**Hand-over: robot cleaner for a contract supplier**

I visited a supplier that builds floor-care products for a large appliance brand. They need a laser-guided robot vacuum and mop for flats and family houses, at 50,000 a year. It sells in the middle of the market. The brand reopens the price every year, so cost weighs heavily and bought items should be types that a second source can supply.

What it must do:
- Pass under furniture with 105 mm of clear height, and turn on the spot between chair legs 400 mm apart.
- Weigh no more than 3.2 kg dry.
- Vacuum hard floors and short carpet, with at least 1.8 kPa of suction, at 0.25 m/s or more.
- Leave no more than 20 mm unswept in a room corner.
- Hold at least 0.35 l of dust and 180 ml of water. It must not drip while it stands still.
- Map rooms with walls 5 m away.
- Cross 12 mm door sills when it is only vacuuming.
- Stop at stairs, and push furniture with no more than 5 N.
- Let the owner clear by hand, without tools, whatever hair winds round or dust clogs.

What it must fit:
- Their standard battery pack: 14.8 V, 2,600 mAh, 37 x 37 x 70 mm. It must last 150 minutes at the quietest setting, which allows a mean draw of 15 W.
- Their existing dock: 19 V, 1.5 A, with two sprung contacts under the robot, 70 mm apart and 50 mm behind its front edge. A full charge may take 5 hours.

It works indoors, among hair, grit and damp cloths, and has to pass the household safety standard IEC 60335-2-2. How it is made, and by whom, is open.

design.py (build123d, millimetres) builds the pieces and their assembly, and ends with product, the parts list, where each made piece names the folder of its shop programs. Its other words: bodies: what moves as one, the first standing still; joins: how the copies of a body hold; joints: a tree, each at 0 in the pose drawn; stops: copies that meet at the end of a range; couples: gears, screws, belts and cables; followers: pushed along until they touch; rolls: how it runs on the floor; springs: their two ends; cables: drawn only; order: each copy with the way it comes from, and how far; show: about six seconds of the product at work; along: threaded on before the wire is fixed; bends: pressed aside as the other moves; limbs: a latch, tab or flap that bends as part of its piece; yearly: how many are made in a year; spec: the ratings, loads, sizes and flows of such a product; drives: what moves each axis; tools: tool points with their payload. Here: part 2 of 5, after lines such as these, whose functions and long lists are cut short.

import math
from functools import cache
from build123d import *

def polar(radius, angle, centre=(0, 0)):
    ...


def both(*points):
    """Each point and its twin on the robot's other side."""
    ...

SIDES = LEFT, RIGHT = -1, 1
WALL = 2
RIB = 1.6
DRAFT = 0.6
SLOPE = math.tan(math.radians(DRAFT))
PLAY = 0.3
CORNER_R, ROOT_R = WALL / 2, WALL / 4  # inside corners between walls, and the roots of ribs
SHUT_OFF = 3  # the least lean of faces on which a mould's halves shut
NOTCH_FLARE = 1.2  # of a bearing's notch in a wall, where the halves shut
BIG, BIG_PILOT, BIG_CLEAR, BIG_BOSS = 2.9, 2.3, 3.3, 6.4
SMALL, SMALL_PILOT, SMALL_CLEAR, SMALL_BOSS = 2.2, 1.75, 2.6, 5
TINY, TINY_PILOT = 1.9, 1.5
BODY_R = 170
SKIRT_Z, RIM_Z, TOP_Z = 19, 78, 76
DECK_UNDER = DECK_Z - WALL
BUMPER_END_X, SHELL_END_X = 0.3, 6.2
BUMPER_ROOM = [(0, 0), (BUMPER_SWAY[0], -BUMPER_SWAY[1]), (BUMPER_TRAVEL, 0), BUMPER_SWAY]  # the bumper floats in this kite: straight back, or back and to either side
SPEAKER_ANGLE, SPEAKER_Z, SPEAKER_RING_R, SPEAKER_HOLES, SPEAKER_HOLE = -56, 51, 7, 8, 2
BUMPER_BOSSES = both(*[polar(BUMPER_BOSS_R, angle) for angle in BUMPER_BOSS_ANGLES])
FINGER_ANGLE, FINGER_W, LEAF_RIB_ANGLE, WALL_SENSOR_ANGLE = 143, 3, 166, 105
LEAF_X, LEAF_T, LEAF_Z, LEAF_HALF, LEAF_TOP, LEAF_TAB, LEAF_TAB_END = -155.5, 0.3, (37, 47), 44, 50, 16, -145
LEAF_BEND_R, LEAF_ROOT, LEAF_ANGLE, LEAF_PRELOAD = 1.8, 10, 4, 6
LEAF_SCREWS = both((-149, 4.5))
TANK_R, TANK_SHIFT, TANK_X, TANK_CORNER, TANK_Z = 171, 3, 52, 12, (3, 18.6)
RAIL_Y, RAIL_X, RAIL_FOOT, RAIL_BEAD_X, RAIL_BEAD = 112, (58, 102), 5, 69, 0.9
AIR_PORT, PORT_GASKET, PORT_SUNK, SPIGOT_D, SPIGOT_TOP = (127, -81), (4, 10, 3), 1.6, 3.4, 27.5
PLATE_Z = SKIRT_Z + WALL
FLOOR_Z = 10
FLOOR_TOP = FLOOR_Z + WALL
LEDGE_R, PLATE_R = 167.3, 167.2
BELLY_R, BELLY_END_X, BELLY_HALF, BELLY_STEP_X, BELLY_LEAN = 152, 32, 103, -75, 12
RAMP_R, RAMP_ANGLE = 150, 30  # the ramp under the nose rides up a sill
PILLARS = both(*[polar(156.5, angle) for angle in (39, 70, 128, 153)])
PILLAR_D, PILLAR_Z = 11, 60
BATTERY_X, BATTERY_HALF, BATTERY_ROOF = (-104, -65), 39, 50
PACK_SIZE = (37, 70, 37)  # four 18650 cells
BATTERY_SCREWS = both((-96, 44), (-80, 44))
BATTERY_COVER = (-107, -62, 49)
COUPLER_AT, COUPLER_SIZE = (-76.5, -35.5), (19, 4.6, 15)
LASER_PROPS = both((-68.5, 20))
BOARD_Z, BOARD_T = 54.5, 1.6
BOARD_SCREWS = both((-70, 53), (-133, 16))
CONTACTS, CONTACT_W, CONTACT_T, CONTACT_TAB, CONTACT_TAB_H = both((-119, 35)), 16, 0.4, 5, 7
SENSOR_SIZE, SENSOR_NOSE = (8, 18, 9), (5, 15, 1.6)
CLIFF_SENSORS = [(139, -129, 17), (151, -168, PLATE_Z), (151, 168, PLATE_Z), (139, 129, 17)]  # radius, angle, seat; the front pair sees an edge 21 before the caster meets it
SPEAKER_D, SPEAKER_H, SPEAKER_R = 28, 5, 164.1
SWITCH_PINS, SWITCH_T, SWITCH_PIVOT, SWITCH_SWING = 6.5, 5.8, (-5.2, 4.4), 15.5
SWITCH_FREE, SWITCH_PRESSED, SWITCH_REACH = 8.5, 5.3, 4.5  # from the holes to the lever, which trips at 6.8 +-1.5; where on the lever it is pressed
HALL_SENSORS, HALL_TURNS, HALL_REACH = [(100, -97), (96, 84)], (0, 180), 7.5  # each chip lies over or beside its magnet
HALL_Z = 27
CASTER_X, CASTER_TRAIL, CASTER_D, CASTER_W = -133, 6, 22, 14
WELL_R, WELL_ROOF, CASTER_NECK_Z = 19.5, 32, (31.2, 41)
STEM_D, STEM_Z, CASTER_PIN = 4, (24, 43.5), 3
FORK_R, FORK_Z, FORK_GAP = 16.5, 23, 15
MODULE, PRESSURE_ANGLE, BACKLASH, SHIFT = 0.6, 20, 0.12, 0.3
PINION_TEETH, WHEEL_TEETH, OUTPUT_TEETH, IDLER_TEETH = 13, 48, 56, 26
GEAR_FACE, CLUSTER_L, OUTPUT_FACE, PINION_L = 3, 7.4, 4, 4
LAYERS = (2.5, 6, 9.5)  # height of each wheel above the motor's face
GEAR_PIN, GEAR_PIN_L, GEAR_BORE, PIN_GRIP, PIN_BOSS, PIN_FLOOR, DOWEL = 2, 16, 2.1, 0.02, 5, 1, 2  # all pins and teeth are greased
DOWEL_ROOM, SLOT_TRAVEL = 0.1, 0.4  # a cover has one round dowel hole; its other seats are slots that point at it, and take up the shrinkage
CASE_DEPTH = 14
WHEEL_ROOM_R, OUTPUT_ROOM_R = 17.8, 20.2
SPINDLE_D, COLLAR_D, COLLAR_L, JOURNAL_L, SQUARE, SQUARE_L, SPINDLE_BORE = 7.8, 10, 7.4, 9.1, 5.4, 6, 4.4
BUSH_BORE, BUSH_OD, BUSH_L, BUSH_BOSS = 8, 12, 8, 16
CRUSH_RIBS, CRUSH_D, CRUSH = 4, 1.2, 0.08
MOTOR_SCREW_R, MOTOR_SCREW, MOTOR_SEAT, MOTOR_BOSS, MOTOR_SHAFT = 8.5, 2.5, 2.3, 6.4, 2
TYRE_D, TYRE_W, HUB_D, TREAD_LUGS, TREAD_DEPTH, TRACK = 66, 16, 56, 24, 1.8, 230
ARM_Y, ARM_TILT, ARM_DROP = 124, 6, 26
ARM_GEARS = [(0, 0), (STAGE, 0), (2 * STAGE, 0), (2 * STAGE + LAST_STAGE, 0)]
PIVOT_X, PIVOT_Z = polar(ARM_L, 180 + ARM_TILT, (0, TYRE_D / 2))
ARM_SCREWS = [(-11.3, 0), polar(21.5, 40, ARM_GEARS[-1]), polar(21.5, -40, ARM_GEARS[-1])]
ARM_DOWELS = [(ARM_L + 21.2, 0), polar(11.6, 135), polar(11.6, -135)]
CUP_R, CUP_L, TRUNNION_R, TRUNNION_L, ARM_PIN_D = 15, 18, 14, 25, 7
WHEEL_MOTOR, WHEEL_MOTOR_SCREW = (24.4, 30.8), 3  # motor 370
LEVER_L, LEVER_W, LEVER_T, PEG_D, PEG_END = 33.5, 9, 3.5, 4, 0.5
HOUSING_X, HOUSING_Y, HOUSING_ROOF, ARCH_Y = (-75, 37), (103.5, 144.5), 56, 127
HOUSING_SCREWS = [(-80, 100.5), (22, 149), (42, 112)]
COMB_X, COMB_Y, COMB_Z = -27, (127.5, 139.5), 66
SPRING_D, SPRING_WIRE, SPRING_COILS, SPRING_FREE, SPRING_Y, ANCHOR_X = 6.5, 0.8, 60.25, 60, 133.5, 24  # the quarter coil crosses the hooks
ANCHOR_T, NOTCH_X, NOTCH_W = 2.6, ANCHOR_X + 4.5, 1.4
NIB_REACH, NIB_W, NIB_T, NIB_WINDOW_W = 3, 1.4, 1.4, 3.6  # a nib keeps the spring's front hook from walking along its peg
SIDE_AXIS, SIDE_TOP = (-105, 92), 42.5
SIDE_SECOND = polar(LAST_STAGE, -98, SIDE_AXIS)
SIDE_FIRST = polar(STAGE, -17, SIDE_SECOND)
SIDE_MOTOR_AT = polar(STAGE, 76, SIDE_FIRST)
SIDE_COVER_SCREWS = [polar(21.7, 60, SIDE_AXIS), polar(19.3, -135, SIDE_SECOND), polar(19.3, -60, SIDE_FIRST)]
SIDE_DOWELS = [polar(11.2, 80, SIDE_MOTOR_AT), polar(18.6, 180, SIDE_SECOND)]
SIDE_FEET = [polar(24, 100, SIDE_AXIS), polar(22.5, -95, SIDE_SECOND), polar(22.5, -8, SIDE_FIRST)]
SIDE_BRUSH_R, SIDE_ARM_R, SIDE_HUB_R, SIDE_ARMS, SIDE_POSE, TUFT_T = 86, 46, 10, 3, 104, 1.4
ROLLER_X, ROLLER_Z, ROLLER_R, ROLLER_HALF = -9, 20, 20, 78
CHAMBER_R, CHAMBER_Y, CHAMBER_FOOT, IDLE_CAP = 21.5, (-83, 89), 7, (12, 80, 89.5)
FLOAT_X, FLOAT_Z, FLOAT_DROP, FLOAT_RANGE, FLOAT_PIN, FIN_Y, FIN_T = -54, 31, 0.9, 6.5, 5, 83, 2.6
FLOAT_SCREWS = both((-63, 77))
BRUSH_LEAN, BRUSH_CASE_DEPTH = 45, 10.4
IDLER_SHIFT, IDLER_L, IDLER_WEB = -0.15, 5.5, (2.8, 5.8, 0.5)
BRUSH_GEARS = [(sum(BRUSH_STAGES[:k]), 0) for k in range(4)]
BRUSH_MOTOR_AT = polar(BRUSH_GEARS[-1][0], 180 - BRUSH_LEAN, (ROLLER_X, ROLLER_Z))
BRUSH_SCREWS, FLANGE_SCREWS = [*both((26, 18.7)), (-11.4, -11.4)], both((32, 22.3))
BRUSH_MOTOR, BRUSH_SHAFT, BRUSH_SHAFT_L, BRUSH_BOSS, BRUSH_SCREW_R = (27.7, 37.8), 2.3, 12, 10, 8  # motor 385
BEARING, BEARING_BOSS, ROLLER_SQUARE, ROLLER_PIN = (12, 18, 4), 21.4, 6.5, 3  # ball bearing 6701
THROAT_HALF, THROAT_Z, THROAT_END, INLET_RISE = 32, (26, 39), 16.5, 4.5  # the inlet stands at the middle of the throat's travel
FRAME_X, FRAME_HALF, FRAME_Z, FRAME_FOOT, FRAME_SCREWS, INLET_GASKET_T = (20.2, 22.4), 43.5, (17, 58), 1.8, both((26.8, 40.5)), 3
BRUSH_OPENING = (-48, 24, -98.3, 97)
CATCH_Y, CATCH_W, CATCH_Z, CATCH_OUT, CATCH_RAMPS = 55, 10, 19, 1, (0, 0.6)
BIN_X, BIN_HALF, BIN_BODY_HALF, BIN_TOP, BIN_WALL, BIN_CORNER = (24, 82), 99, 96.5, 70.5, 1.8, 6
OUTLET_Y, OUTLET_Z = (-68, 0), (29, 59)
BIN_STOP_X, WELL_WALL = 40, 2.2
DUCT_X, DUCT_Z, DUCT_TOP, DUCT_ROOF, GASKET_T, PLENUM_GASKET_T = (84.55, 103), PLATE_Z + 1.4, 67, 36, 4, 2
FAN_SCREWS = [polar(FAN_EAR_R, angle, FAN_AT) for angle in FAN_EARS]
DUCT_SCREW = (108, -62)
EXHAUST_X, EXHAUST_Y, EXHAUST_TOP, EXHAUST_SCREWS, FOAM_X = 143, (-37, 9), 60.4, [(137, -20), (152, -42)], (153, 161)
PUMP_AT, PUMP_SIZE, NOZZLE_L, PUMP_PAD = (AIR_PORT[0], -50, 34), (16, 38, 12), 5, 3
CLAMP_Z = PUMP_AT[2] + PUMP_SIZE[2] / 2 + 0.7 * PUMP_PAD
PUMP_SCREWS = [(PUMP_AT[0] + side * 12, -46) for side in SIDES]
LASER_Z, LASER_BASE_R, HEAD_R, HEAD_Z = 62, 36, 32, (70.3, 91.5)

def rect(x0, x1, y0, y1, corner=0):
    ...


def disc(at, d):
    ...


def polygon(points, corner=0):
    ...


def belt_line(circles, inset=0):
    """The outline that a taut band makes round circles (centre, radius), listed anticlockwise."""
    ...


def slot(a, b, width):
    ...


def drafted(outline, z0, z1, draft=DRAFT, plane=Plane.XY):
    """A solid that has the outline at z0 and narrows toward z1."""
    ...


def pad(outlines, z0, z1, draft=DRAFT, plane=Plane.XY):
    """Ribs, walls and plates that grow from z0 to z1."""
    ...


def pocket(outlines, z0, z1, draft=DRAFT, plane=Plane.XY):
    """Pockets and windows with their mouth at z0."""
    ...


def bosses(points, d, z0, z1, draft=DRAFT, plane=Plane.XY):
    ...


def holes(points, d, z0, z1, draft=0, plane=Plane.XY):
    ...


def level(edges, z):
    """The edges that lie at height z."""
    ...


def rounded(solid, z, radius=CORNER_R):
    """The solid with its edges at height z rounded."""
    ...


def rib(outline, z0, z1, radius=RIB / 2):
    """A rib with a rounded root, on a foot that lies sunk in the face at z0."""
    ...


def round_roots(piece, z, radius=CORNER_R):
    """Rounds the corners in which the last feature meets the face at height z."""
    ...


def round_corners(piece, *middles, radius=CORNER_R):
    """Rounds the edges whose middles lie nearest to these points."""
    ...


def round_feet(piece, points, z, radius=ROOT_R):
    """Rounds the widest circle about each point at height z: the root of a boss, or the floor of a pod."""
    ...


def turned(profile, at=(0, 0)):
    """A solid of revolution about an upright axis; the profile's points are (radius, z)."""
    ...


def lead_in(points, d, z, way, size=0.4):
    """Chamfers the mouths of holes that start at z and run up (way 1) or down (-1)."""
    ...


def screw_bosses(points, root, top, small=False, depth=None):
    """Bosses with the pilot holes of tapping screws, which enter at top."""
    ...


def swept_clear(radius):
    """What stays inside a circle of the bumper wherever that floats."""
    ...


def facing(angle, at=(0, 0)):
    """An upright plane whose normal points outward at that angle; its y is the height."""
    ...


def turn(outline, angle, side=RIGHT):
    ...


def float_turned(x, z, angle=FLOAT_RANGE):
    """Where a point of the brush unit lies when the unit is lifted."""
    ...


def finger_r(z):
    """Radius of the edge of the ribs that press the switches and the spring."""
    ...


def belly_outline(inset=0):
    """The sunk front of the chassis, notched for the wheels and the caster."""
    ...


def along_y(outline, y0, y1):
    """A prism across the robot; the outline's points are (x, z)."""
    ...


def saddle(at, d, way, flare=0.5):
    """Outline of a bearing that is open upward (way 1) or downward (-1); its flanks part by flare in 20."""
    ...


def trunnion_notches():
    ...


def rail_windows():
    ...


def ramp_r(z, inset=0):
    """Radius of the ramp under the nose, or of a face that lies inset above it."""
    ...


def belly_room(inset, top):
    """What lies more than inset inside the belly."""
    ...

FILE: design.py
def under_ramp():
    return turned([(ramp_r(FLOOR_Z - 1), FLOOR_Z - 1), (BODY_R, FLOOR_Z - 1), (BODY_R, SKIRT_Z), (RAMP_R, SKIRT_Z)]) & drafted(rect(-BODY_R, BELLY_STEP_X + 5, -BODY_R, BODY_R), 0, PLATE_Z, 0)


def tab_scoops():
    """Room for a finger behind each tab of the brush guard."""
    return [drafted(rect(BRUSH_OPENING[1] - 3, BELLY_END_X + 2, y - CATCH_W, y + CATCH_W), FLOOR_Z, SKIRT_Z, SHUT_OFF + 1) for _, y in both((0, CATCH_Y))]


def sensor_outline(radius, angle, size, grow=0):
    return turn(rect(radius - size[0] / 2 - grow, radius + size[0] / 2 + grow, -size[1] / 2 - grow, size[1] / 2 + grow, 1 + grow), angle)


def hollow_posts(points, root, under, top):
    """Tall screw posts, cored from below."""
    bosses(points, BIG_BOSS + 2 * SLOPE * (top - root), root, top)
    holes(points, 3 + 2 * SLOPE * (top - 9 - under), under, top - 9, DRAFT)
    holes(points, BIG_PILOT + 0.05, top, top - 9, DRAFT)
    lead_in(points, BIG_PILOT, top, -1, 0.3)


def well_wall(x, y, start):
    """Plan of one side of the bin's well: (x, y) is its inside corner, and its rear wall runs inward to start."""
    out, front = y + math.copysign(WELL_WALL, y), BELLY_END_X + 1
    with BuildSketch() as outline:
        add(polygon([(front, y), (x, y), (x, start), (x + WELL_WALL, start), (x + WELL_WALL, out), (front, out)]))
        for corner, radius in (((x, y), CORNER_R), ((x + WELL_WALL, out), CORNER_R + WELL_WALL)):
            fillet(outline.vertices().sort_by_distance((*corner, 0))[0], radius)
    return outline.sketch


RAIL_Z = TANK_Z[1] - WALL - 0.2  # top of the rails' feet
SIDE_FLOOR = SIDE_TOP - CASE_DEPTH


@cache
def make_chassis():
    with BuildPart() as chassis:
        with BuildSketch(Plane.XY.offset(SKIRT_Z)):
            Circle(PLATE_R)
            add(rect(-BODY_R, SHELL_END_X + 1.3, -BODY_R, BODY_R), mode=Mode.SUBTRACT)
            add(swept_clear(LEDGE_R) & rect(-BODY_R, SHELL_END_X + 1.3, -BODY_R, BODY_R))
        extrude(amount=WALL)
        pad(belly_outline(), SKIRT_Z, FLOOR_Z, BELLY_LEAN)
        round_roots(chassis, SKIRT_Z)
        add(belly_room(WALL, PLATE_Z), mode=Mode.SUBTRACT)
        pocket(rect(*BRUSH_OPENING, 3), FLOOR_TOP, FLOOR_Z, 0)
        add(tab_scoops(), mode=Mode.SUBTRACT)
        # Seats of the cliff sensors, then the ramp
        for radius, angle, seat in CLIFF_SENSORS:
            pad(sensor_outline(radius, angle, SENSOR_SIZE, 1.4), max(FLOOR_TOP, SKIRT_Z + (radius - 6 - RAMP_R) * math.tan(math.radians(RAMP_ANGLE))), seat + 3)
            pocket(sensor_outline(radius, angle, SENSOR_SIZE, 0.1), seat + 3, seat, 0)
            pocket(sensor_outline(radius, angle, SENSOR_NOSE, 0.3), FLOOR_Z, seat)
        add(under_ramp(), mode=Mode.SUBTRACT)
        # Kite-shaped slots for the bumper's pegs: their corners are its stops
        pocket([belt_line([((x + back, y + aside), SMALL_BOSS / 2 + 0.05) for back, aside in BUMPER_ROOM]) for x, y in BUMPER_BOSSES], PLATE_Z, SKIRT_Z, 0)
        # Wheel openings, the lower halves of the arms' bearings, and bosses for the housings
        pocket([rect(HOUSING_X[0] + WALL, HOUSING_X[1] - WALL, side * (HOUSING_Y[0] + WALL), side * (HOUSING_Y[1] - WALL), 2) for side in SIDES], PLATE_Z, SKIRT_Z, 0)
        add(trunnion_notches(), mode=Mode.SUBTRACT)
        pad([rect(PIVOT_X - 3, PIVOT_X + 3, side * (HOUSING_Y[1] - WALL), side * HOUSING_Y[1]) for side in SIDES], PLATE_Z, PIVOT_Z - ARM_PIN_D / 2 - 0.2)
        bosses(both(HOUSING_SCREWS[0]), BIG_BOSS, FLOOR_TOP, PLATE_Z)
        bosses(both(*HOUSING_SCREWS[1:]), BIG_BOSS - 0.4, SKIRT_Z, FLOOR_TOP)
        holes(both(*HOUSING_SCREWS), BIG_PILOT, PLATE_Z, FLOOR_TOP + 1)
        # Screens behind the bumper's gaps, and pillars for the top shell's screws
        pad([rect(-12, 18, side * 158.4, side * 160.6) for side in SIDES], PLATE_Z, DECK_UNDER - 1)
        round_roots(chassis, PLATE_Z)
        bosses(PILLARS, PILLAR_D, PLATE_Z, PILLAR_Z)
        round_roots(chassis, PLATE_Z)
        holes(PILLARS, PILLAR_D - 2 * WALL + 0.2, SKIRT_Z, PILLAR_Z - WALL, DRAFT)
        holes(PILLARS, BIG_CLEAR, PILLAR_Z, PILLAR_Z - WALL)
        # Caster well, with the stem's bearing and the seats of the bumper spring
        caster = [(CASTER_X, 0)]
        add(rounded(drafted(disc(*caster, 2 * (WELL_R + WALL) + 0.6), SKIRT_Z, WELL_ROOF + WALL), WELL_ROOF + WALL, WALL))
        add(rounded(drafted(disc(*caster, 2 * WELL_R), SKIRT_Z, WELL_ROOF), WELL_ROOF), mode=Mode.SUBTRACT)
        holes(caster, 2 * WELL_R + 1.2, SKIRT_Z - CORNER_R, SKIRT_Z + CORNER_R, 20)
        round_corners(chassis, (CASTER_X - WELL_R - WALL, 0, PLATE_Z))
        bosses(caster, 2 * STEM_D, *CASTER_NECK_Z)
        round_roots(chassis, WELL_ROOF + WALL)
        holes(caster, STEM_D + 0.2, *CASTER_NECK_Z)
        lead_in(caster, STEM_D + 0.2, CASTER_NECK_Z[0], 1)
        screw_bosses(LEAF_SCREWS, WELL_ROOF + WALL, LEAF_TOP, small=True)
        # Battery pocket, open below
        add(rounded(drafted(rect(BATTERY_X[0] - WALL, BATTERY_X[1] + WALL, -BATTERY_HALF - WALL, BATTERY_HALF + WALL, 4), FLOOR_TOP, BATTERY_ROOF + WALL), BATTERY_ROOF + WALL))
        round_roots(chassis, FLOOR_TOP)
        add(rounded(drafted(rect(*BATTERY_X, -BATTERY_HALF, BATTERY_HALF, 2), FLOOR_Z, BATTERY_ROOF), BATTERY_ROOF), mode=Mode.SUBTRACT)
        pad(rect(BATTERY_X[0] + 10, BATTERY_X[0] + 12, -BATTERY_HALF - 1, BATTERY_HALF - PACK_SIZE[1] - 1.2), BATTERY_ROOF, FLOOR_TOP + 8)
        round_corners(chassis, *[(BATTERY_X[0] + x, 4 - BATTERY_HALF, BATTERY_ROOF) for x in (10, 12)], radius=ROOT_R)
        (x, y), (w, t, _) = COUPLER_AT, COUPLER_SIZE
        pocket(rect(x - w / 2 - 0.1, x + w / 2 + 0.1, y - t / 2 - 0.1, y + t / 2 + 0.1), BATTERY_ROOF + WALL, BATTERY_ROOF - CORNER_R, 0)
        pad([rect(x - 4, x + 4, y - 1, y + 1) for x, y in LASER_PROPS], BATTERY_ROOF + WALL, LASER_Z - 0.2)  # take a hand's weight on the turret
        pocket(battery_cover_outline(2 * PLAY), FLOOR_Z, FLOOR_Z + 0.8, 0)  # with room for the cover's gate
        bosses(BATTERY_SCREWS, SMALL_BOSS + 1.4, FLOOR_TOP, FLOOR_Z + 7.5)
        holes(BATTERY_SCREWS, SMALL_PILOT, FLOOR_Z, FLOOR_Z + 6.5)
        # Posts of the main board
        hollow_posts(BOARD_SCREWS[:2], FLOOR_TOP, FLOOR_Z, BOARD_Z)
        hollow_posts(BOARD_SCREWS[2:], WELL_ROOF + WALL, WELL_ROOF, BOARD_Z)
        # Slots for the charging plates' tabs, and bosses for the inlet frame
        screw_bosses(FRAME_SCREWS, FLOOR_TOP, FRAME_Z[0], small=True, depth=5.6)
        pocket([rect(x - CONTACT_TAB / 2, x + CONTACT_TAB / 2, y + side * (CONTACT_W / 2 - 1.2), y + side * CONTACT_W / 2) for x, y in CONTACTS for side in SIDES], FLOOR_TOP, FLOOR_Z, 0)
        # Pods and posts of the side brushes' gearboxes
        pod = BUSH_BOSS / 2 + 2.2
        add([turned([(0, FLOOR_Z), (pod - 2, FLOOR_Z), (pod, FLOOR_TOP), (pod + 0.1, SKIRT_Z), (pod, PLATE_Z), (0, PLATE_Z)], at) for at in both(SIDE_AXIS)])
        holes(both(SIDE_AXIS), BUSH_BOSS + 0.3, PLATE_Z, FLOOR_TOP, DRAFT)
        holes(both(SIDE_AXIS), 12, FLOOR_TOP, FLOOR_Z)
        screw_bosses(both(SIDE_FEET[0]), PLATE_Z, SIDE_FLOOR - WALL, small=True)
        screw_bosses(both(*SIDE_FEET[1:]), FLOOR_TOP, SIDE_FLOOR - WALL, small=True)
        # Saddles of the brush unit's pivots
        top = FLOAT_Z + FLOAT_PIN / 2 + 0.2
        pad([rect(FLOAT_SCREWS[0][0] + 2, FLOAT_X + 5.5, y - 1.4, y + 1.4) for _, y in FLOAT_SCREWS], FLOOR_TOP, top)
        add([along_y(saddle((FLOAT_X, FLOAT_Z), FLOAT_PIN + 0.3, 1), y - 2, y + 2) for _, y in FLOAT_SCREWS], mode=Mode.SUBTRACT)
        hollow_posts(FLOAT_SCREWS, FLOOR_TOP, FLOOR_Z, top)
        round_corners(chassis, *[(FLOAT_X, y + side * 1.4, FLOOR_TOP) for _, y in FLOAT_SCREWS for side in SIDES], radius=ROOT_R)
        # The bin's well: side walls and a rear wall that leaves room for the duct
        x, y = BIN_X[1] + 0.2, BIN_HALF + 0.2
        for side, start in ((LEFT, OUTLET_Y[0] - 9), (RIGHT, OUTLET_Y[1] + 9)):
            add(rib(well_wall(x, side * y, start), PLATE_Z, DECK_UNDER - 0.3, CORNER_R))
            guides = [rect(at - 2.2, at, side * (BIN_BODY_HALF - 0.2), side * (y + 1)) for at in (BIN_STOP_X, 66)]
            pad(guides, PLATE_Z, PLATE_Z + 10)  # the front one takes the push of the duct's gasket
            add(along_y(polygon([(BIN_STOP_X, PLATE_Z + 7), (BIN_STOP_X, PLATE_Z + 10), (BIN_STOP_X - 1.4, PLATE_Z + 10)]), side * (BIN_BODY_HALF - 1), side * y), mode=Mode.SUBTRACT)
        screw_bosses([*FAN_SCREWS, DUCT_SCREW, *EXHAUST_SCREWS], PLATE_Z, DUCT_ROOF - WALL)
        # Pump cradle, air port and its seal's seat
        px, py, pz = PUMP_AT
        add([rib(rect(px - 11, px + 11, at - 0.9, at + 0.9), PLATE_Z, pz) for at in (py - 12, py + 14)])
        pocket(rect(px - PUMP_SIZE[0] / 2 - 0.2, px + PUMP_SIZE[0] / 2 + 0.2, py - 20, py + 20), pz, pz - PUMP_SIZE[2] / 2)
        hollow_posts(PUMP_SCREWS, PLATE_Z, SKIRT_Z, CLAMP_Z)
        bosses([AIR_PORT], PORT_GASKET[1] + 2 * RIB, PLATE_Z, PLATE_Z + PORT_SUNK)
        round_roots(chassis, PLATE_Z)
        bosses([AIR_PORT], SPIGOT_D + 0.1, PLATE_Z + PORT_SUNK, SPIGOT_TOP)
        holes([AIR_PORT], 1.4, SKIRT_Z, SPIGOT_TOP)
        holes([AIR_PORT], PORT_GASKET[1] + 0.2, SKIRT_Z, SKIRT_Z + PORT_SUNK)
        screw_bosses(HALL_SENSORS, PLATE_Z, HALL_Z, small=True)
        # Speaker pocket: back wall, two cheeks and a ledge
        back, cheek = SPEAKER_R - SPEAKER_H + SLOPE * (SPEAKER_Z - PLATE_Z), SPEAKER_D / 2 - SLOPE * (SPEAKER_Z - PLATE_Z)
        walls = rect(back - 2.2, SPEAKER_R - 1, -cheek - 2.2, cheek + 2.2) - rect(back, BODY_R, -cheek, cheek, CORNER_R)
        add(rib(turn(walls, SPEAKER_ANGLE), PLATE_Z, SPEAKER_Z + 6))
        pad(turn(rect(back - 1, SPEAKER_R - 0.5, -0.8, 0.8), SPEAKER_ANGLE), PLATE_Z, SPEAKER_Z - SPEAKER_D / 2)
        # Roots of the bosses and posts
        round_feet(chassis, [*FAN_SCREWS, DUCT_SCREW, *EXHAUST_SCREWS, *PUMP_SCREWS, *HALL_SENSORS, *both(SIDE_FEET[0])], PLATE_Z)
        round_feet(chassis, [*BOARD_SCREWS[:2], *both(SIDE_AXIS, *SIDE_FEET[1:])], FLOOR_TOP)
        round_feet(chassis, [*BOARD_SCREWS[2:], *LEAF_SCREWS], WELL_ROOF + WALL)
        round_feet(chassis, both(*HOUSING_SCREWS[1:]), SKIRT_Z)
        # Rails of the tank: each foot is moulded through a window, and a bead on the web takes the latch
        pocket(rail_windows(), PLATE_Z, SKIRT_Z, 0)
        for side in SIDES:
            bead = [(-1.6, 0), (-0.5, -RAIL_BEAD), (0.5, -RAIL_BEAD), (2.5, 0), (2.5, 1), (-1.6, 1)]
            pad([rect(*RAIL_X, side * (RAIL_Y - 1), side * (RAIL_Y + 1)), polygon([(RAIL_BEAD_X + x, side * (RAIL_Y - 1 + y)) for x, y in bead])], SKIRT_Z, RAIL_Z - WALL)
            pad(rect(RAIL_X[0] + 1, RAIL_X[1] - 1, side * RAIL_Y, side * (RAIL_Y + RAIL_FOOT + 1)), RAIL_Z, RAIL_Z - WALL, 0)
            round_corners(chassis, ((RAIL_BEAD_X + RAIL_X[1]) / 2, side * (RAIL_Y - 1), SKIRT_Z), (sum(RAIL_X) / 2, side * (RAIL_Y + 1), RAIL_Z), radius=ROOT_R)
    return chassis.part


def battery_cover_outline(grow=0):
    x0, x1, half = BATTERY_COVER
    return rect(x0 - grow, x1 + grow, -half - grow, half + grow, 5 + grow)


@cache
def make_battery_cover():
    seat = FLOOR_Z + 0.8
    with BuildPart() as cover:
        pad(battery_cover_outline(), seat, seat - RIB, 0)
        chamfer(cover.edges().group_by(Axis.Z)[0], 0.6)
        pad([rect(BATTERY_X[0] + 3, BATTERY_X[1] - 3, y - 0.6, y + 0.6) for y in (-20, 3, 26)], seat, FLOOR_TOP)  # ribs under the pack
        holes(BATTERY_SCREWS, SMALL_CLEAR, seat, seat - RIB)
    return cover.part


@cache
def make_battery_pad():
    with BuildPart() as foam:
        with BuildSketch():
            RectangleRounded(24, 50, 3)
        extrude(amount=1.5)
    return foam.part


def contact_tab():
    """A barbed tab, seen along y; it starts where its bend ends."""
    half, catch = CONTACT_TAB / 2 - 0.02, WALL + 0.05
    side = [(half, CONTACT_T), (half, catch), (half + 0.35, catch), (half - 0.5, CONTACT_TAB_H)]
    return side + [(-x, z) for x, z in reversed(side)]


@cache
def make_charging_plate():
    """Its top face lies on z = 0, against the chassis."""
    half, root = contact_tab()[0][0], CONTACT_W / 2 - 2 * CONTACT_T
    with BuildPart() as plate:
        pad(rect(-CONTACT_W / 2, CONTACT_W / 2, 0.6 - root, root - 0.6, 1.5), -CONTACT_T, 0, 0)
        with BuildSketch(mode=Mode.PRIVATE) as bent:
            add(rect(-CONTACT_W / 2, CONTACT_W / 2, -CONTACT_T, 4, 2 * CONTACT_T))
            add(rect(CONTACT_T - CONTACT_W / 2, CONTACT_W / 2 - CONTACT_T, 0, 5, CONTACT_T), mode=Mode.SUBTRACT)
            add(rect(-CONTACT_W, CONTACT_W, CONTACT_T, 6), mode=Mode.SUBTRACT)
        pad(bent.sketch, -half, half, 0, Plane.YZ)
        add([along_y(polygon(contact_tab()), side * (CONTACT_W / 2 - CONTACT_T), side * CONTACT_W / 2) for side in SIDES])
    return plate.part


@cache
def make_bumper_spring():
    """A T of spring strip: two wings lean forward onto the bumper's ribs, and the stem is screwed down."""
    x, half = LEAF_X - LEAF_T / 2, LEAF_TAB / 2
    tips = [polar(LEAF_HALF - LEAF_ROOT, side * (90 + LEAF_ANGLE), (x, side * LEAF_ROOT)) for side in SIDES]
    with BuildPart() as leaf:
        with BuildSketch(Plane.XY.offset(LEAF_Z[0])):
            with BuildLine():
                FilletPolyline(tips[0], (x, -LEAF_ROOT), (x, LEAF_ROOT), tips[1], radius=LEAF_BEND_R + LEAF_T / 2)
            trace(line_width=LEAF_T)
        extrude(amount=LEAF_Z[1] - LEAF_Z[0], dir=(0, 0, 1))
        with BuildSketch(Plane.XZ):
            with BuildLine():
                FilletPolyline((x, LEAF_Z[1]), (x, LEAF_TOP + LEAF_T / 2), (LEAF_TAB_END, LEAF_TOP + LEAF_T / 2), radius=LEAF_BEND_R + LEAF_T / 2)
            trace(line_width=LEAF_T)
        extrude(amount=half, both=True)
        holes(LEAF_SCREWS, SMALL_CLEAR, LEAF_TOP, LEAF_TOP + LEAF_T)
    return leaf.part


# ---------------------------------------------------------------- caster

@cache
def make_caster_fork():
    pin, crown = (CASTER_TRAIL, CASTER_D / 2), FORK_Z + 2.4
    runner = polygon([(-17, crown + 2), (-17, 18), (-2.5, 4), (8, 4), (14, 15), (14, crown + 2)], 1.5)  # its slope leads the roller onto a sill
    with BuildPart() as fork:
        bosses([(0, 0)], 2 * FORK_R, FORK_Z, crown)
        for side in SIDES:
            leg = drafted(rect(-15.5, 12.3, side * (FORK_GAP / 2 - 0.2), side * (FORK_GAP / 2 + 2.7)), FORK_Z, 3)
            add(leg & along_y(runner, -FORK_R, FORK_R))
        add(along_y(disc(pin, CASTER_PIN - 0.05), -FORK_R, FORK_R), mode=Mode.SUBTRACT)
        bosses([(0, 0)], 2 * STEM_D + 1, crown, CASTER_NECK_Z[0])
        holes([(0, 0)], STEM_D - 0.06, FORK_Z, CASTER_NECK_Z[0])
        holes([(0, 0)], 6.8, FORK_Z, STEM_Z[0])
    return fork.part


@cache
def make_caster_roller():
    r, half, bore = CASTER_D / 2, CASTER_W / 2, CASTER_PIN / 2 + 0.1
    with BuildPart() as roller:
        with BuildSketch(Plane.XZ):
            with BuildLine():
                ThreePointArc((r - 1.2, -half), (r, 0), (r - 1.2, half))
                Polyline((r - 1.2, half), (r - 2.8, half), (r - 3, 1), (3.6, 1), (3.4, half), (bore, half), (bore, -half), (3.4, -half), (3.6, -1), (r - 3, -1), (r - 2.8, -half), (r - 1.2, -half))
            make_face()
        revolve(axis=Axis.Z)
    return roller.part


CLIP_GROOVE = (3.2, CASTER_NECK_Z[1] + 0.1, CASTER_NECK_Z[1] + 0.75)  # for the E-clip DIN 6799 3.2


def stem_profile():
    low, high = STEM_Z
    return [(0, low - 1), (3.2, low - 1), (3.2, low), (STEM_D / 2, low), (STEM_D / 2, high - 0.4), (STEM_D / 2 - 0.4, high), (0, high)]


@cache
def make_caster_stem():
    d, low, high = CLIP_GROOVE
    with BuildPart() as stem:
        add(turned(stem_profile()))
        add(turned([(d / 2, low), (STEM_D, low), (STEM_D, high), (d / 2, high)]), mode=Mode.SUBTRACT)
    return stem.part


# ---------------------------------------------------------------- gears

def gear_outline(teeth, shift=0):
    """Involute teeth, one of them centred on +x."""
    pitch, alpha = MODULE * teeth / 2, math.radians(PRESSURE_ANGLE)
    base, tip, root = pitch * math.cos(alpha), pitch + MODULE * (1 + shift), pitch - MODULE * (1.25 - shift)
    involute = lambda r: math.tan(math.acos(min(base / r, 1))) - math.acos(min(base / r, 1))
    thick = MODULE * (math.pi / 2 + 2 * shift * math.tan(alpha)) - BACKLASH / 2
    half = lambda r: math.degrees(thick / (2 * pitch) + involute(pitch) - involute(r))
    radii, step, edges = (root, (max(root, base) + tip) / 2, tip), 360 / teeth, []
    for k in range(teeth):
        up, down = ([polar(r, k * step + way * half(r)) for r in radii] for way in (-1, 1))
        edges += [Edge.make_three_point_arc(*up), Edge.make_line(up[2], down[2]), Edge.make_three_point_arc(*down[::-1]), Edge.make_line(down[0], polar(root, (k + 1) * step - half(root)))]
    return Face(Wire(edges))


def web(inner, outer, z0, z1, depth):
    """Thins a wheel from both faces."""
    for z, floor in ((z0, z0 + depth), (z1, z1 - depth)):
        add(rounded(turned([(inner, z), (outer, z), (outer - 0.2, floor), (inner + 0.2, floor)]), floor, ROOT_R), mode=Mode.SUBTRACT)


def gear_bore(z0, z1):
    holes([(0, 0)], GEAR_BORE, z0, z1)
    lead_in([(0, 0)], GEAR_BORE, z0, 1, 0.3)
    lead_in([(0, 0)], GEAR_BORE, z1, -1, 0.3)


@cache
def make_cluster_gear():
    with BuildPart() as gear:
        extrude(gear_outline(WHEEL_TEETH, -SHIFT), GEAR_FACE)
        extrude(gear_outline(PINION_TEETH, SHIFT), CLUSTER_L)
        web(5.2, 12, 0, GEAR_FACE, 0.6)
        gear_bore(0, CLUSTER_L)
    return gear.part


def square(size, corner=0.6):
    return rect(-size / 2, size / 2, -size / 2, size / 2, corner)


SPINDLE_END = COLLAR_L + JOURNAL_L + SQUARE_L


@cache
def make_output_gear():
    """Its hollow spindle runs in a bush, and ends in the square that drives a wheel or a side brush."""
    centre = [(0, 0)]
    with BuildPart() as gear:
        extrude(gear_outline(OUTPUT_TEETH, -SHIFT), OUTPUT_FACE)
        web(5.6, 14.2, 0, OUTPUT_FACE, 0.9)
        bosses(centre, COLLAR_D, 0, -COLLAR_L)
        round_roots(gear, 0, ROOT_R)
        bosses(centre, SPINDLE_D, -COLLAR_L, -COLLAR_L - JOURNAL_L)
        pad(square(SQUARE), -COLLAR_L - JOURNAL_L, -SPINDLE_END)
        holes(centre, SPINDLE_BORE + 0.1, OUTPUT_FACE, 9 - SPINDLE_END, DRAFT)
        holes(centre, BIG_PILOT, -SPINDLE_END, 9 - SPINDLE_END)
        lead_in(centre, BIG_PILOT, -SPINDLE_END, 1, 0.3)
    return gear.part


def pinion(shaft):
    with BuildPart() as gear:
        extrude(gear_outline(PINION_TEETH, SHIFT), PINION_L)
        holes([(0, 0)], shaft - 0.06, 0, PINION_L)
        lead_in([(0, 0)], shaft - 0.06, 0, 1, 0.3)
    return gear.part


@cache
def make_motor_pinion():
    return pinion(MOTOR_SHAFT)


@cache
def make_brush_pinion():
    return pinion(BRUSH_SHAFT)


@cache
def make_idler_gear():
    with BuildPart() as gear:
        extrude(gear_outline(IDLER_TEETH, IDLER_SHIFT), GEAR_FACE)
        web(*IDLER_WEB[:2], 0, GEAR_FACE, IDLER_WEB[2])
        bosses([(0, 0)], PIN_BOSS, 0, GEAR_FACE - IDLER_L)
        gear_bore(GEAR_FACE - IDLER_L, GEAR_FACE)
    return gear.part


SOCKET_L = 4.8


@cache
def make_socket_gear():
    """Its hub is pressed into the ball bearing, up to a shoulder, and takes the roller's square."""
    with BuildPart() as gear:
        extrude(gear_outline(IDLER_TEETH, -SHIFT), OUTPUT_FACE)
        add(turned([(0, 0), (BEARING[0] / 2 + 0.6, 0), (BEARING[0] / 2 + 0.6, -PLAY), (BEARING[0] / 2 + 0.03, -PLAY), (BEARING[0] / 2 + 0.03, 0.4 - SOCKET_L), (BEARING[0] / 2 - 0.3, -SOCKET_L), (0, -SOCKET_L)]))
        pocket(square(ROLLER_SQUARE + 0.4), -SOCKET_L, OUTPUT_FACE - RIB)
        pocket(square(ROLLER_SQUARE + 1.4, 1.2), -SOCKET_L, 0.6 - SOCKET_L, 45)
    return gear.part


def slotted_seat(at, datum, width, z0, z1, lead, draft=0):
    """A short slot that points at the datum, with a lead-in at its mouth, z0."""
    angle = math.degrees(math.atan2(datum[1] - at[1], datum[0] - at[0]))
    ends = [polar(side * SLOT_TRAVEL, angle, at) for side in SIDES]
    pocket(slot(*ends, width), z0, z1, draft)
    pocket(slot(*ends, width + 2 * lead), z0, z0 + math.copysign(lead + 0.1, z1 - z0), 45)


def pin_seats(centres, wall, faces, datum):
    """Bosses that rise from a cover's inside to the gears' faces, with blind slots that find the pins."""
    for centre, face in zip(centres, faces):
        way = 1 if face > wall else -1
        bosses([centre], PIN_BOSS, wall, face)
        slotted_seat(centre, datum, GEAR_PIN + 0.06 + 2 * SLOPE * (abs(face - wall) + 1), face, wall - way * (WALL - PIN_FLOOR + 0.2), 0.5, DRAFT)


def pressed_pin_seats(centres, wall, faces, depth=WALL + PIN_FLOOR):
    """Bosses on a case's floor; each pin is pressed home into a blind hole, which ends that deep under the floor's inside."""
    for centre, face in zip(centres, faces):
        way = 1 if face > wall else -1
        bosses([centre], PIN_BOSS, wall, face)
        if depth > WALL:
            bosses([centre], PIN_BOSS, wall - way * WALL, wall - way * (depth + 1.2))
        holes([centre], GEAR_PIN - PIN_GRIP, face, wall - way * depth)
        if abs(face - wall) + depth > 2 * GEAR_PIN:  # a tall boss grips the pin's foot, and guides the rest
            holes([centre], GEAR_PIN + 0.1, face, wall - way * (depth - 1.5 * GEAR_PIN), DRAFT)
        lead_in([centre], GEAR_PIN - PIN_GRIP, face, -way, 0.3)


def dowels(points, root, top):
    """Posts in a case, with pegs that locate its cover."""
    bosses(points, 2 * DOWEL, root, top)
    add([turned([(0, top), (DOWEL / 2, top), (DOWEL / 2, top + WALL - 0.6), (DOWEL / 2 - 0.4, top + WALL - 0.1), (0, top + WALL - 0.1)], at) for at in points])


def dowel_holes(points, under):
    """The first is round and places the cover; the others are slots, which only keep it from turning."""
    datum, *others = points
    holes([datum], DOWEL + DOWEL_ROOM, under, under + WALL)
    lead_in([datum], DOWEL + DOWEL_ROOM, under, 1, 0.3)
    for at in others:
        slotted_seat(at, datum, DOWEL + DOWEL_ROOM * len(others), under, under + WALL, 0.3)


def motor_seat(at, angle, face, way, boss=MOTOR_BOSS, radius=MOTOR_SCREW_R, screw=MOTOR_SCREW):
    """The motor lies on face, located by its boss; raised seats keep its screws short of the winding."""
    screws = [polar(radius, angle + half, at) for half in (0, 180)]
    bosses(screws, 2.2 * screw, face + way * WALL, face + way * MOTOR_SEAT, 0)
    holes([at], boss + 0.1, face, face + way * WALL)
    lead_in([at], boss + 0.1, face, way, 0.3)
    holes(screws, screw + 0.3, face, face + way * MOTOR_SEAT)


def switch_pins(switch):
    """Where the screw and the peg of a switch stand; switch is its middle and the way its lever looks."""
    at, angle = switch
    return [polar(side * SWITCH_PINS / 2, angle - 90, at) for side in SIDES]


def switch_seat(screw, peg, top):
    """A screw's boss under a plate, and a peg on it."""
    bosses([screw], 4.4, top - WALL, top - WALL - 3)
    holes([screw], TINY_PILOT, top, top - WALL - 3)
    bosses([peg], 1.9, top, top + 3, 0)


def bush_seat(case, at, root, mouth):
    """A boss that holds the output's bush, which is pressed in from above, between straight crush ribs, onto a shoulder."""
    floor = mouth - BUSH_L
    bosses([at], BUSH_BOSS, root, floor - 1.1)
    round_roots(case, root)
    holes([at], BUSH_OD + 0.5, mouth, floor, 2 * DRAFT)
    bosses([polar((BUSH_OD + CRUSH_D - CRUSH) / 2, 15 + 360 * k / CRUSH_RIBS, at) for k in range(CRUSH_RIBS)], CRUSH_D, floor, mouth - 0.1, 0)
    holes([at], BUSH_BORE + 1, floor, floor - 1.1)
    if root + WALL > mouth:
        holes([at], BUSH_OD + 0.9, root + WALL, mouth, 2 * DRAFT)
    lead_in([at], BUSH_OD - 0.1, mouth, -1, 0.3)

# ---------------------------------------------------------------- wheel modules

def arm_outline(inset=0):
    pivot, first, _, axle = ARM_GEARS
    return belt_line([(pivot, CUP_R), (first, WHEEL_ROOM_R), (axle, OUTPUT_ROOM_R), (first, WHEEL_ROOM_R)], inset)


@cache
def make_arm_case():
    """The gear case is the swing arm; the cup round the motor is its inner trunnion."""
    pivot, first, second, axle = ARM_GEARS
    with BuildPart() as case:
        pad(arm_outline(), 0, CASE_DEPTH)
        pocket(arm_outline(WALL), CASE_DEPTH, WALL)
        round_roots(case, WALL)
        bosses([pivot], 2 * CUP_R - 0.2, 0, -CUP_L)
        bosses([pivot], 2 * TRUNNION_R, -CUP_L, -TRUNNION_L)
        holes([pivot], WHEEL_MOTOR[0] + 0.7, -TRUNNION_L, 0, DRAFT)
        round_roots(case, 0, ROOT_R)  # less than the round of the motor's can
        motor_seat(pivot, 90, 0, 1, screw=WHEEL_MOTOR_SCREW)
        bush_seat(case, axle, 0, WALL)
        pressed_pin_seats([first, second], WALL, [layer - 0.2 for layer in LAYERS[:2]])
        dowels(ARM_DOWELS, 0, CASE_DEPTH)
        screw_bosses(ARM_SCREWS, 0, CASE_DEPTH, small=True, depth=CASE_DEPTH - WALL)
    return case.part


LEVER_ANGLE = 90 + ARM_DROP / 2 - ARM_TILT
NIB_Z = SPRING_Y - ARM_Y - SPRING_WIRE / 2


def before_peg(near, far, width, corner=0):
    """A strip on the side of the peg where the spring's hook bears."""
    return Pos(polar(LEVER_L, LEVER_ANGLE)) * turn(rect(near, far, -width / 2, width / 2, corner), LEVER_ANGLE + 90)


def nib_window():
    """The notch in the lever through which the cavity forms the nib's face."""
    return drafted(before_peg(PEG_D / 2 - 0.2, LEVER_W / 2 + CORNER_R, NIB_WINDOW_W, CORNER_R), NIB_Z, CASE_DEPTH + LEVER_T + 1, -SHUT_OFF)


@cache
def make_left_arm_cover():
    """It carries the outer trunnion, the stub of the output gear, and the lever with the spring's peg."""
    pivot, first, second, axle = ARM_GEARS
    face, peg = CASE_DEPTH + WALL, polar(LEVER_L, LEVER_ANGLE)
    with BuildPart() as cover:
        with BuildSketch(Plane.XY.offset(CASE_DEPTH)):
            add(arm_outline(0.15))
            with Locations(*ARM_SCREWS, *ARM_DOWELS):
                Circle(SMALL_BOSS / 2 + 0.2)
            add(slot(pivot, peg, LEVER_W))
        extrude(amount=WALL)
        pad(slot(pivot, peg, LEVER_W - 0.4), face, CASE_DEPTH + LEVER_T, 0)
        bosses([peg], PEG_D, CASE_DEPTH, PEG_END)
        round_roots(cover, CASE_DEPTH, ROOT_R)
        pad(before_peg(0, NIB_REACH, NIB_W), NIB_Z, NIB_Z - NIB_T)
        add(nib_window(), mode=Mode.SUBTRACT)
        bosses([pivot], ARM_PIN_D + 3, face, face + 2.2)
        bosses([pivot], ARM_PIN_D, face + 2.2, face + 5)
        holes([pivot], ARM_PIN_D - 3.4, face + 5, CASE_DEPTH + 1.2, DRAFT)
        pin_seats([first, second], CASE_DEPTH, [layer + CLUSTER_L + 0.2 for layer in LAYERS[:2]], ARM_DOWELS[0])
        bosses([axle], 7, CASE_DEPTH, LAYERS[2] + OUTPUT_FACE + 0.2)
        bosses([axle], SPINDLE_BORE - 0.15, CASE_DEPTH, LAYERS[2])
        holes([axle], 1.8, face, LAYERS[2] + 1.2)
        holes(ARM_SCREWS, SMALL_CLEAR, face, CASE_DEPTH)
        dowel_holes(ARM_DOWELS, CASE_DEPTH)
    return cover.part


@cache
def make_right_arm_cover():
    with BuildPart() as cover:
        add(mirror(make_left_arm_cover(), Plane.XZ, mode=Mode.PRIVATE))
    return cover.part


def hub_rim():
    """The rim's section, outside: a ridge in the middle keys the tyre."""
    r, half = HUB_D / 2, TYRE_W / 2
    return [(r - 0.2, -half), (r, -1.2), (r + 1, -1), (r + 1.05, 0), (r + 1, 1), (r, 1.2), (r - 0.2, half)]


@cache
def make_wheel_hub():
    """z = 0 is the wheel's middle plane, and +z the arm's side."""
    r, half = HUB_D / 2, TYRE_W / 2
    end = LAYERS[2] - SPINDLE_END + ARM_Y - TRACK / 2  # where the spindle ends
    with BuildPart() as hub:
        add(turned([(0, end - 1.5), (5.6, end - 1.5), (5.8, -1), (r - 2.2, -1), (r - 2, -half), *hub_rim(), (r - 2, half), (r - 2.2, 1), (10.9, 1), (10.7, half - 0.3), (9.2, half - 0.3),
                    (9, 1), (5.6, 1), (5.6, end + SQUARE_L - 0.3), (0, end + SQUARE_L - 0.3)]))
        fillet([edge for edge in level(hub.edges(), 1) + level(hub.edges(), -1) if BUSH_BOSS / 2 < edge.radius < r], CORNER_R)
        add([rib(turn(rect(5, r - 1.5, -0.7, 0.7), k * 60), -1, end - 1, ROOT_R) for k in range(6)])
        pocket(square(SQUARE + 0.15), end + SQUARE_L - 0.3, end)
        holes([(0, 0)], BIG_CLEAR, end, end - 1.5)
    return hub.part


@cache
def make_tyre():
    r, half = TYRE_D / 2, TYRE_W / 2
    with BuildPart() as tyre:
        add(turned([*hub_rim(), (r - 1, half), (r - 0.15, half - 1), (r, 0), (r - 0.15, 1 - half), (r - 1, -half)]))
        for side in SIDES:  # two staggered rows of lugs
            pocket([turn(rect(r - TREAD_DEPTH, r + 2, -1.5, 1.5), (k + (side + 1) / 4) * 360 / TREAD_LUGS) for k in range(TREAD_LUGS)], side * (half + 0.5), side * 0.8, 2)
    return tyre.part


PEG_X, PEG_Z = polar(LEVER_L, 90 + ARM_DROP / 2, (PIVOT_X, PIVOT_Z))
DROP_SWITCH = (2 * PIVOT_X - PEG_X + PEG_D / 2 + SWITCH_PRESSED, 122), 180


def housing_body(inset, foot=PLATE_Z):
    """The hood over the arm, with an arch over the wheel."""
    (x0, x1), (y0, y1), arch = HOUSING_X, HOUSING_Y, TYRE_D / 2 + 3.6 - inset
    corner = CORNER_R + WALL - inset
    with BuildPart() as vault:
        pad(rect(x0 + inset, x1 - inset, y0 + inset, ARCH_Y - inset, 4 - inset), foot, RIM_Z)
        add([along_y(disc((0, TYRE_D / 2), 2 * arch), y0 - 1, y1) & drafted(rect(-40, 40, y0 - 1, y1), 45, RIM_Z, 0)], mode=Mode.INTERSECT)
        fillet(vault.edges().filter_by(GeomType.ELLIPSE), corner)
    with BuildPart() as body:
        pad(rect(x0 + inset, x1 - inset, y0 + inset, y1 - inset, 4 - inset), foot, HOUSING_ROOF - inset)
        round_roots(body, HOUSING_ROOF - inset, corner)
        add(vault.part)
    return body.part


def housing_bearings():
    pivot, (y0, y1) = (PIVOT_X, PIVOT_Z), HOUSING_Y
    return [along_y(saddle(pivot, d + PLAY, -1, NOTCH_FLARE), y - WALL - 1, y + WALL + 1) for d, y in ((2 * TRUNNION_R, y0), (ARM_PIN_D, y1))]


@cache
def make_right_wheel_housing():
    lean, outer = math.radians(ARM_DROP / 2), ARM_Y + CASE_DEPTH + WALL
    stop = PIVOT_X + (HOUSING_ROOF - PIVOT_Z) * math.tan(lean) + LEVER_W / 2 / math.cos(lean)  # where the lever ends the wheel's drop
    with BuildPart() as housing:
        add(housing_body(0))
        flank = ARCH_Y - SLOPE * (HOUSING_ROOF - PLATE_Z)
        add(rib(rect(COMB_X + 8, -COMB_X - 8, flank - WALL, flank), HOUSING_ROOF, HOUSING_ROOF + WALL, CORNER_R))  # rounds the foot of the arch
        pad([slot((x, y), (min(max(x, HOUSING_X[0] + 1), HOUSING_X[1] - 1), min(max(y, HOUSING_Y[0] + 2), HOUSING_Y[1] - 1)), 7.5) for x, y in HOUSING_SCREWS], PLATE_Z, PLATE_Z + 2.5)
        holes(HOUSING_SCREWS, BIG_CLEAR, PLATE_Z, PLATE_Z + 2.5)
        add(housing_body(WALL), mode=Mode.SUBTRACT)
        add(housing_bearings(), mode=Mode.SUBTRACT)
        pad(rect(-5, 5, ARCH_Y + 3, ARCH_Y + 6), HOUSING_ROOF - WALL, TYRE_D / 2 + OUTPUT_ROOM_R - 0.06, 0)  # the arm's upper stop
        pocket([rect(PEG_X - LEVER_W / 2 - 1, stop, outer - WALL - 0.5, outer - WALL + LEVER_T + 0.5), rect(PEG_X - 4.5, PEG_X + 3, ARM_Y - 0.2, outer)], HOUSING_ROOF, HOUSING_ROOF - WALL - CORNER_R, 0)
        # The spring's hook drops into the notch of a fin
        pad(rect(ANCHOR_X, ANCHOR_X + 10, SPRING_Y - ANCHOR_T / 2, SPRING_Y + ANCHOR_T / 2), HOUSING_ROOF - 0.5, PEG_Z + 3.5)
        add(along_y(saddle((NOTCH_X, PEG_Z), NOTCH_W, 1), SPRING_Y - 2, SPRING_Y + 2), mode=Mode.SUBTRACT)
        switch_seat(*switch_pins(DROP_SWITCH), HOUSING_ROOF)
        # Two combs carry the leads over the spring; the deck shuts them in
        pad([rect(COMB_X - 6, COMB_X + 6, y - 1.1, y + 1.1) for y in COMB_Y], HOUSING_ROOF, DECK_UNDER - 0.5)
        add(along_y(saddle((COMB_X, COMB_Z + 1.5), 6.6, 1), COMB_Y[0] - 2, COMB_Y[1] + 2), mode=Mode.SUBTRACT)
    return housing.part


@cache
def make_left_wheel_housing():
    with BuildPart() as housing:
        add(mirror(make_right_wheel_housing(), Plane.XZ, mode=Mode.PRIVATE))
    return housing.part


SPRING_X = PEG_X - (PEG_D + SPRING_WIRE) / 2  # where the front hook's wire lies round the peg
SPRING_L = NOTCH_X - SPRING_X


@cache
def make_wheel_spring():
    """The room of a tension spring from hook to hook, open where the arm's peg and the housing's fin stand in its crossed hooks"""
    with BuildPart() as spring:
        with BuildSketch():
            Circle(SPRING_D / 2)
            Circle(SPRING_D / 2 - SPRING_WIRE, mode=Mode.SUBTRACT)
        extrude(amount=SPRING_L)
        pocket([disc((0, PEG_X - SPRING_X), PEG_D + 0.1)], SPRING_D, -SPRING_D, 0, Plane.XZ)
        pocket(rect(-SPRING_D, SPRING_D, -(ANCHOR_T + PLAY) / 2, (ANCHOR_T + PLAY) / 2), SPRING_L, ANCHOR_X - SPRING_X - 0.1, 0)
    return spring.part



SIDE_GEAR_Z = SIDE_TOP - LAYERS[2] - OUTPUT_FACE
SIDE_MOTOR_TURN = 166
BUMP_SWITCH = polar(SWITCH_REACH, FINGER_ANGLE - 90, polar(finger_r(SIDE_TOP + SWITCH_T / 2) - SWITCH_FREE, FINGER_ANGLE)), FINGER_ANGLE  # it looks outward, so that it feels the flank too


def side_outline(inset=0):
    return belt_line([(SIDE_AXIS, OUTPUT_ROOM_R), (SIDE_SECOND, WHEEL_ROOM_R), (SIDE_FIRST, WHEEL_ROOM_R), (SIDE_MOTOR_AT, CUP_R - 0.5)], inset)


@cache
def make_right_side_case():
    under, top = SIDE_FLOOR - WALL, SIDE_TOP - WALL
    with BuildPart() as case:
        pad(side_outline(), under, top)
        pad([slot(foot, near, 6.4) for foot, near in zip(SIDE_FEET, (SIDE_AXIS, SIDE_SECOND, SIDE_FIRST))], under, SIDE_FLOOR, 0)
        holes(SIDE_FEET, SMALL_CLEAR, under, SIDE_FLOOR)
        pocket(side_outline(WALL), top, SIDE_FLOOR)
        round_roots(case, SIDE_FLOOR)
        bush_seat(case, SIDE_AXIS, under, SIDE_GEAR_Z - COLLAR_L - 0.1)
        pressed_pin_seats([SIDE_FIRST, SIDE_SECOND], SIDE_FLOOR, [SIDE_TOP - layer - CLUSTER_L - 0.2 for layer in LAYERS[:2]])
        dowels(SIDE_DOWELS, under, top)
        screw_bosses(SIDE_COVER_SCREWS, under, top, small=True, depth=CASE_DEPTH - WALL)
    return case.part


@cache
def make_right_side_cover():
    """It carries the motor, the stub of the output gear, and the bumper's switch."""
    under, gear = SIDE_TOP - WALL, SIDE_GEAR_Z + OUTPUT_FACE
    with BuildPart() as cover:
        with BuildSketch(Plane.XY.offset(under)):
            add(side_outline(0.15))
            with Locations(*SIDE_COVER_SCREWS, *SIDE_DOWELS):
                Circle(SMALL_BOSS / 2 + 0.2)
        extrude(amount=WALL)
        motor_seat(SIDE_MOTOR_AT, SIDE_MOTOR_TURN, SIDE_TOP, -1)
        pin_seats([SIDE_FIRST, SIDE_SECOND], under, [SIDE_TOP - layer + 0.2 for layer in LAYERS[:2]], SIDE_DOWELS[0])
        bosses([SIDE_AXIS], 7, under, gear + 0.2)
        bosses([SIDE_AXIS], SPINDLE_BORE - 0.15, gear + 0.2, SIDE_GEAR_Z)
        holes([SIDE_AXIS], 3.4, SIDE_TOP, gear + 1.7, DRAFT)
        holes([SIDE_AXIS], 1.8, gear + 1.7, SIDE_GEAR_Z + 1.2, DRAFT)
        holes(SIDE_COVER_SCREWS, SMALL_CLEAR, SIDE_TOP, under)
        dowel_holes(SIDE_DOWELS, under)
        switch_seat(*switch_pins(BUMP_SWITCH)[::-1], SIDE_TOP)
    return cover.part


@cache
def make_left_side_case():
    with BuildPart() as case:
        add(mirror(make_right_side_case(), Plane.XZ, mode=Mode.PRIVATE))
    return case.part


@cache
def make_left_side_cover():
    with BuildPart() as cover:
        add(mirror(make_right_side_cover(), Plane.XZ, mode=Mode.PRIVATE))
    return cover.part


SIDE_END = SIDE_GEAR_Z - SPINDLE_END
SIDE_ARM_ANGLES = [k * 360 / SIDE_ARMS for k in range(SIDE_ARMS)]
SIDE_ARM_LINE = [(SIDE_HUB_R + 3, 7), (SIDE_ARM_R - 9, 2.8)]  # the arms slope from the hub to the bristles


@cache
def make_side_brush_hub():
    middle = SIDE_ARM_LINE[0][1]
    with BuildPart() as hub:
        bosses([(0, 0)], 10.6, middle, SIDE_END + SQUARE_L - 0.3)
        bosses([(0, 0)], 10.6, middle, SIDE_END - 4)
        chamfer(hub.edges().group_by(Axis.Z)[0], 1.5)  # a skirt, so that the screw's head catches on nothing
        holes([(0, 0)], 6, SIDE_END - 4, SIDE_END - 1.5)
        bosses([(0, 0)], 2 * SIDE_HUB_R, middle - 0.8, middle + 0.8, 0)
        holes([polar(SIDE_HUB_R - 2.2, angle + 60) for angle in SIDE_ARM_ANGLES], 1.8, middle - 1, middle + 1)  # keys for the rubber
        pocket(square(SQUARE + 0.15), SIDE_END + SQUARE_L - 0.3, SIDE_END)
        holes([(0, 0)], BIG_CLEAR, SIDE_END, SIDE_END - 1.5)
    return hub.part


@cache
def make_bristle_tuft():
    z = SIDE_ARM_LINE[1][1]
    with BuildPart() as tuft:
        with BuildSketch(Plane.YZ.offset(SIDE_ARM_R + 1)):
            with Locations((0, z)):
                Rectangle(2.6, TUFT_T)
        with BuildSketch(Plane.YZ.offset(SIDE_BRUSH_R)):
            with Locations((0, TUFT_T / 2)):
                Rectangle(6, TUFT_T)
        loft()
        pad(rect(SIDE_ARM_R - 7, SIDE_ARM_R + 1, -1.3, 1.3), z - TUFT_T / 2, z + TUFT_T / 2, 0)
    return tuft.part


def side_brush_inserts():
    return [make_side_brush_hub(), *[make_bristle_tuft().rotate(Axis.Z, angle) for angle in SIDE_ARM_ANGLES]]


@cache
def make_side_brush_arms():
    (r0, z0), (r1, z1) = SIDE_ARM_LINE
    with BuildPart() as arms:
        add(turned([(5.9, z0 - 1.8), (r0 - 1, z0 - 1.8), (r0, z0), (r0 - 1, z0 + 1.8), (5.9, z0 + 1.8)]))
        arm = polygon([(r0 - 2.5, z0 - 1.4), (r0, z0 - 1.4), (r1, z1 - 1.5), (SIDE_ARM_R, z1 - 1.5), (SIDE_ARM_R, z1 + 1.5), (r1, z1 + 1.5), (r0, z0 + 1.4), (r0 - 2.5, z0 + 1.4)])
        for angle in SIDE_ARM_ANGLES:
            pad(arm, -2.4, 2.4, 0, facing(angle - 90))
        add(side_brush_inserts(), mode=Mode.SUBTRACT)
    return arms.part


# ---------------------------------------------------------------- main brush unit

BRUSH_PLANE = Plane((BRUSH_MOTOR_AT[0], CHAMBER_Y[0], BRUSH_MOTOR_AT[1]), x_dir=(math.cos(math.radians(BRUSH_LEAN)), 0, -math.sin(math.radians(BRUSH_LEAN))), z_dir=(0, -1, 0))
BRUSH_LAYER = LAYERS[0] + CLUSTER_L - GEAR_FACE  # pinion, idler and the cluster's wheel lie next to the cover
LUG_X = (ROLLER_X + 13, ROLLER_X + 15.4)
LUG_Z = float_turned(LUG_X[1], FLOOR_TOP, FLOAT_DROP)[1]
FIN_EDGE = [(ROLLER_X - CHAMBER_R - 1, CHAMBER_FOOT), (ROLLER_X - CHAMBER_R - 3, CHAMBER_FOOT), (FLOAT_X + 13, FLOOR_TOP + 3), (FLOAT_X - 4.5, FLOAT_Z - 2)]


def chamber(radius, y0, y1):
    """A tunnel round the roller, open below."""
    flare = 2 * SLOPE * (ROLLER_Z - CHAMBER_FOOT)
    with BuildSketch() as section:
        add(belt_line([((ROLLER_X, ROLLER_Z), radius), ((ROLLER_X, CHAMBER_FOOT), radius + flare)]))
        add(rect(-50, 50, -50, CHAMBER_FOOT), mode=Mode.SUBTRACT)
    return along_y(section.sketch, y0, y1) & drafted(rect(-60, 60, y0, y1), CHAMBER_FOOT, 60)


def throat_outline(grow=0, rise=0):
    high, middle = THROAT_Z[1] - THROAT_Z[0], sum(THROAT_Z) / 2 + rise
    return slot((high / 2 - THROAT_HALF, middle), (THROAT_HALF - high / 2, middle), high + 2 * grow)


def throat_bore():
    return drafted(throat_outline(), THROAT_END, ROLLER_X, plane=facing(0))


def idle_slot():
    return along_y(saddle((ROLLER_X, ROLLER_Z), IDLE_CAP[0] + 0.2, -1, NOTCH_FLARE), CHAMBER_Y[1] - WALL - 1, CHAMBER_Y[1] + WALL)


def flange_holes():
    """The pilot holes of the gear case's screws."""
    keyhole = [disc(BRUSH_GEARS[-1], BEARING_BOSS + 0.2), slot(*BRUSH_GEARS[-2:], PIN_BOSS + 0.2)]
    return [drafted(outline, 0, -FIN_T - 0.5, 0, BRUSH_PLANE) for outline in keyhole] + [drafted(disc(at, SMALL_PILOT), 0, -6.5, 0, BRUSH_PLANE) for at in FLANGE_SCREWS]
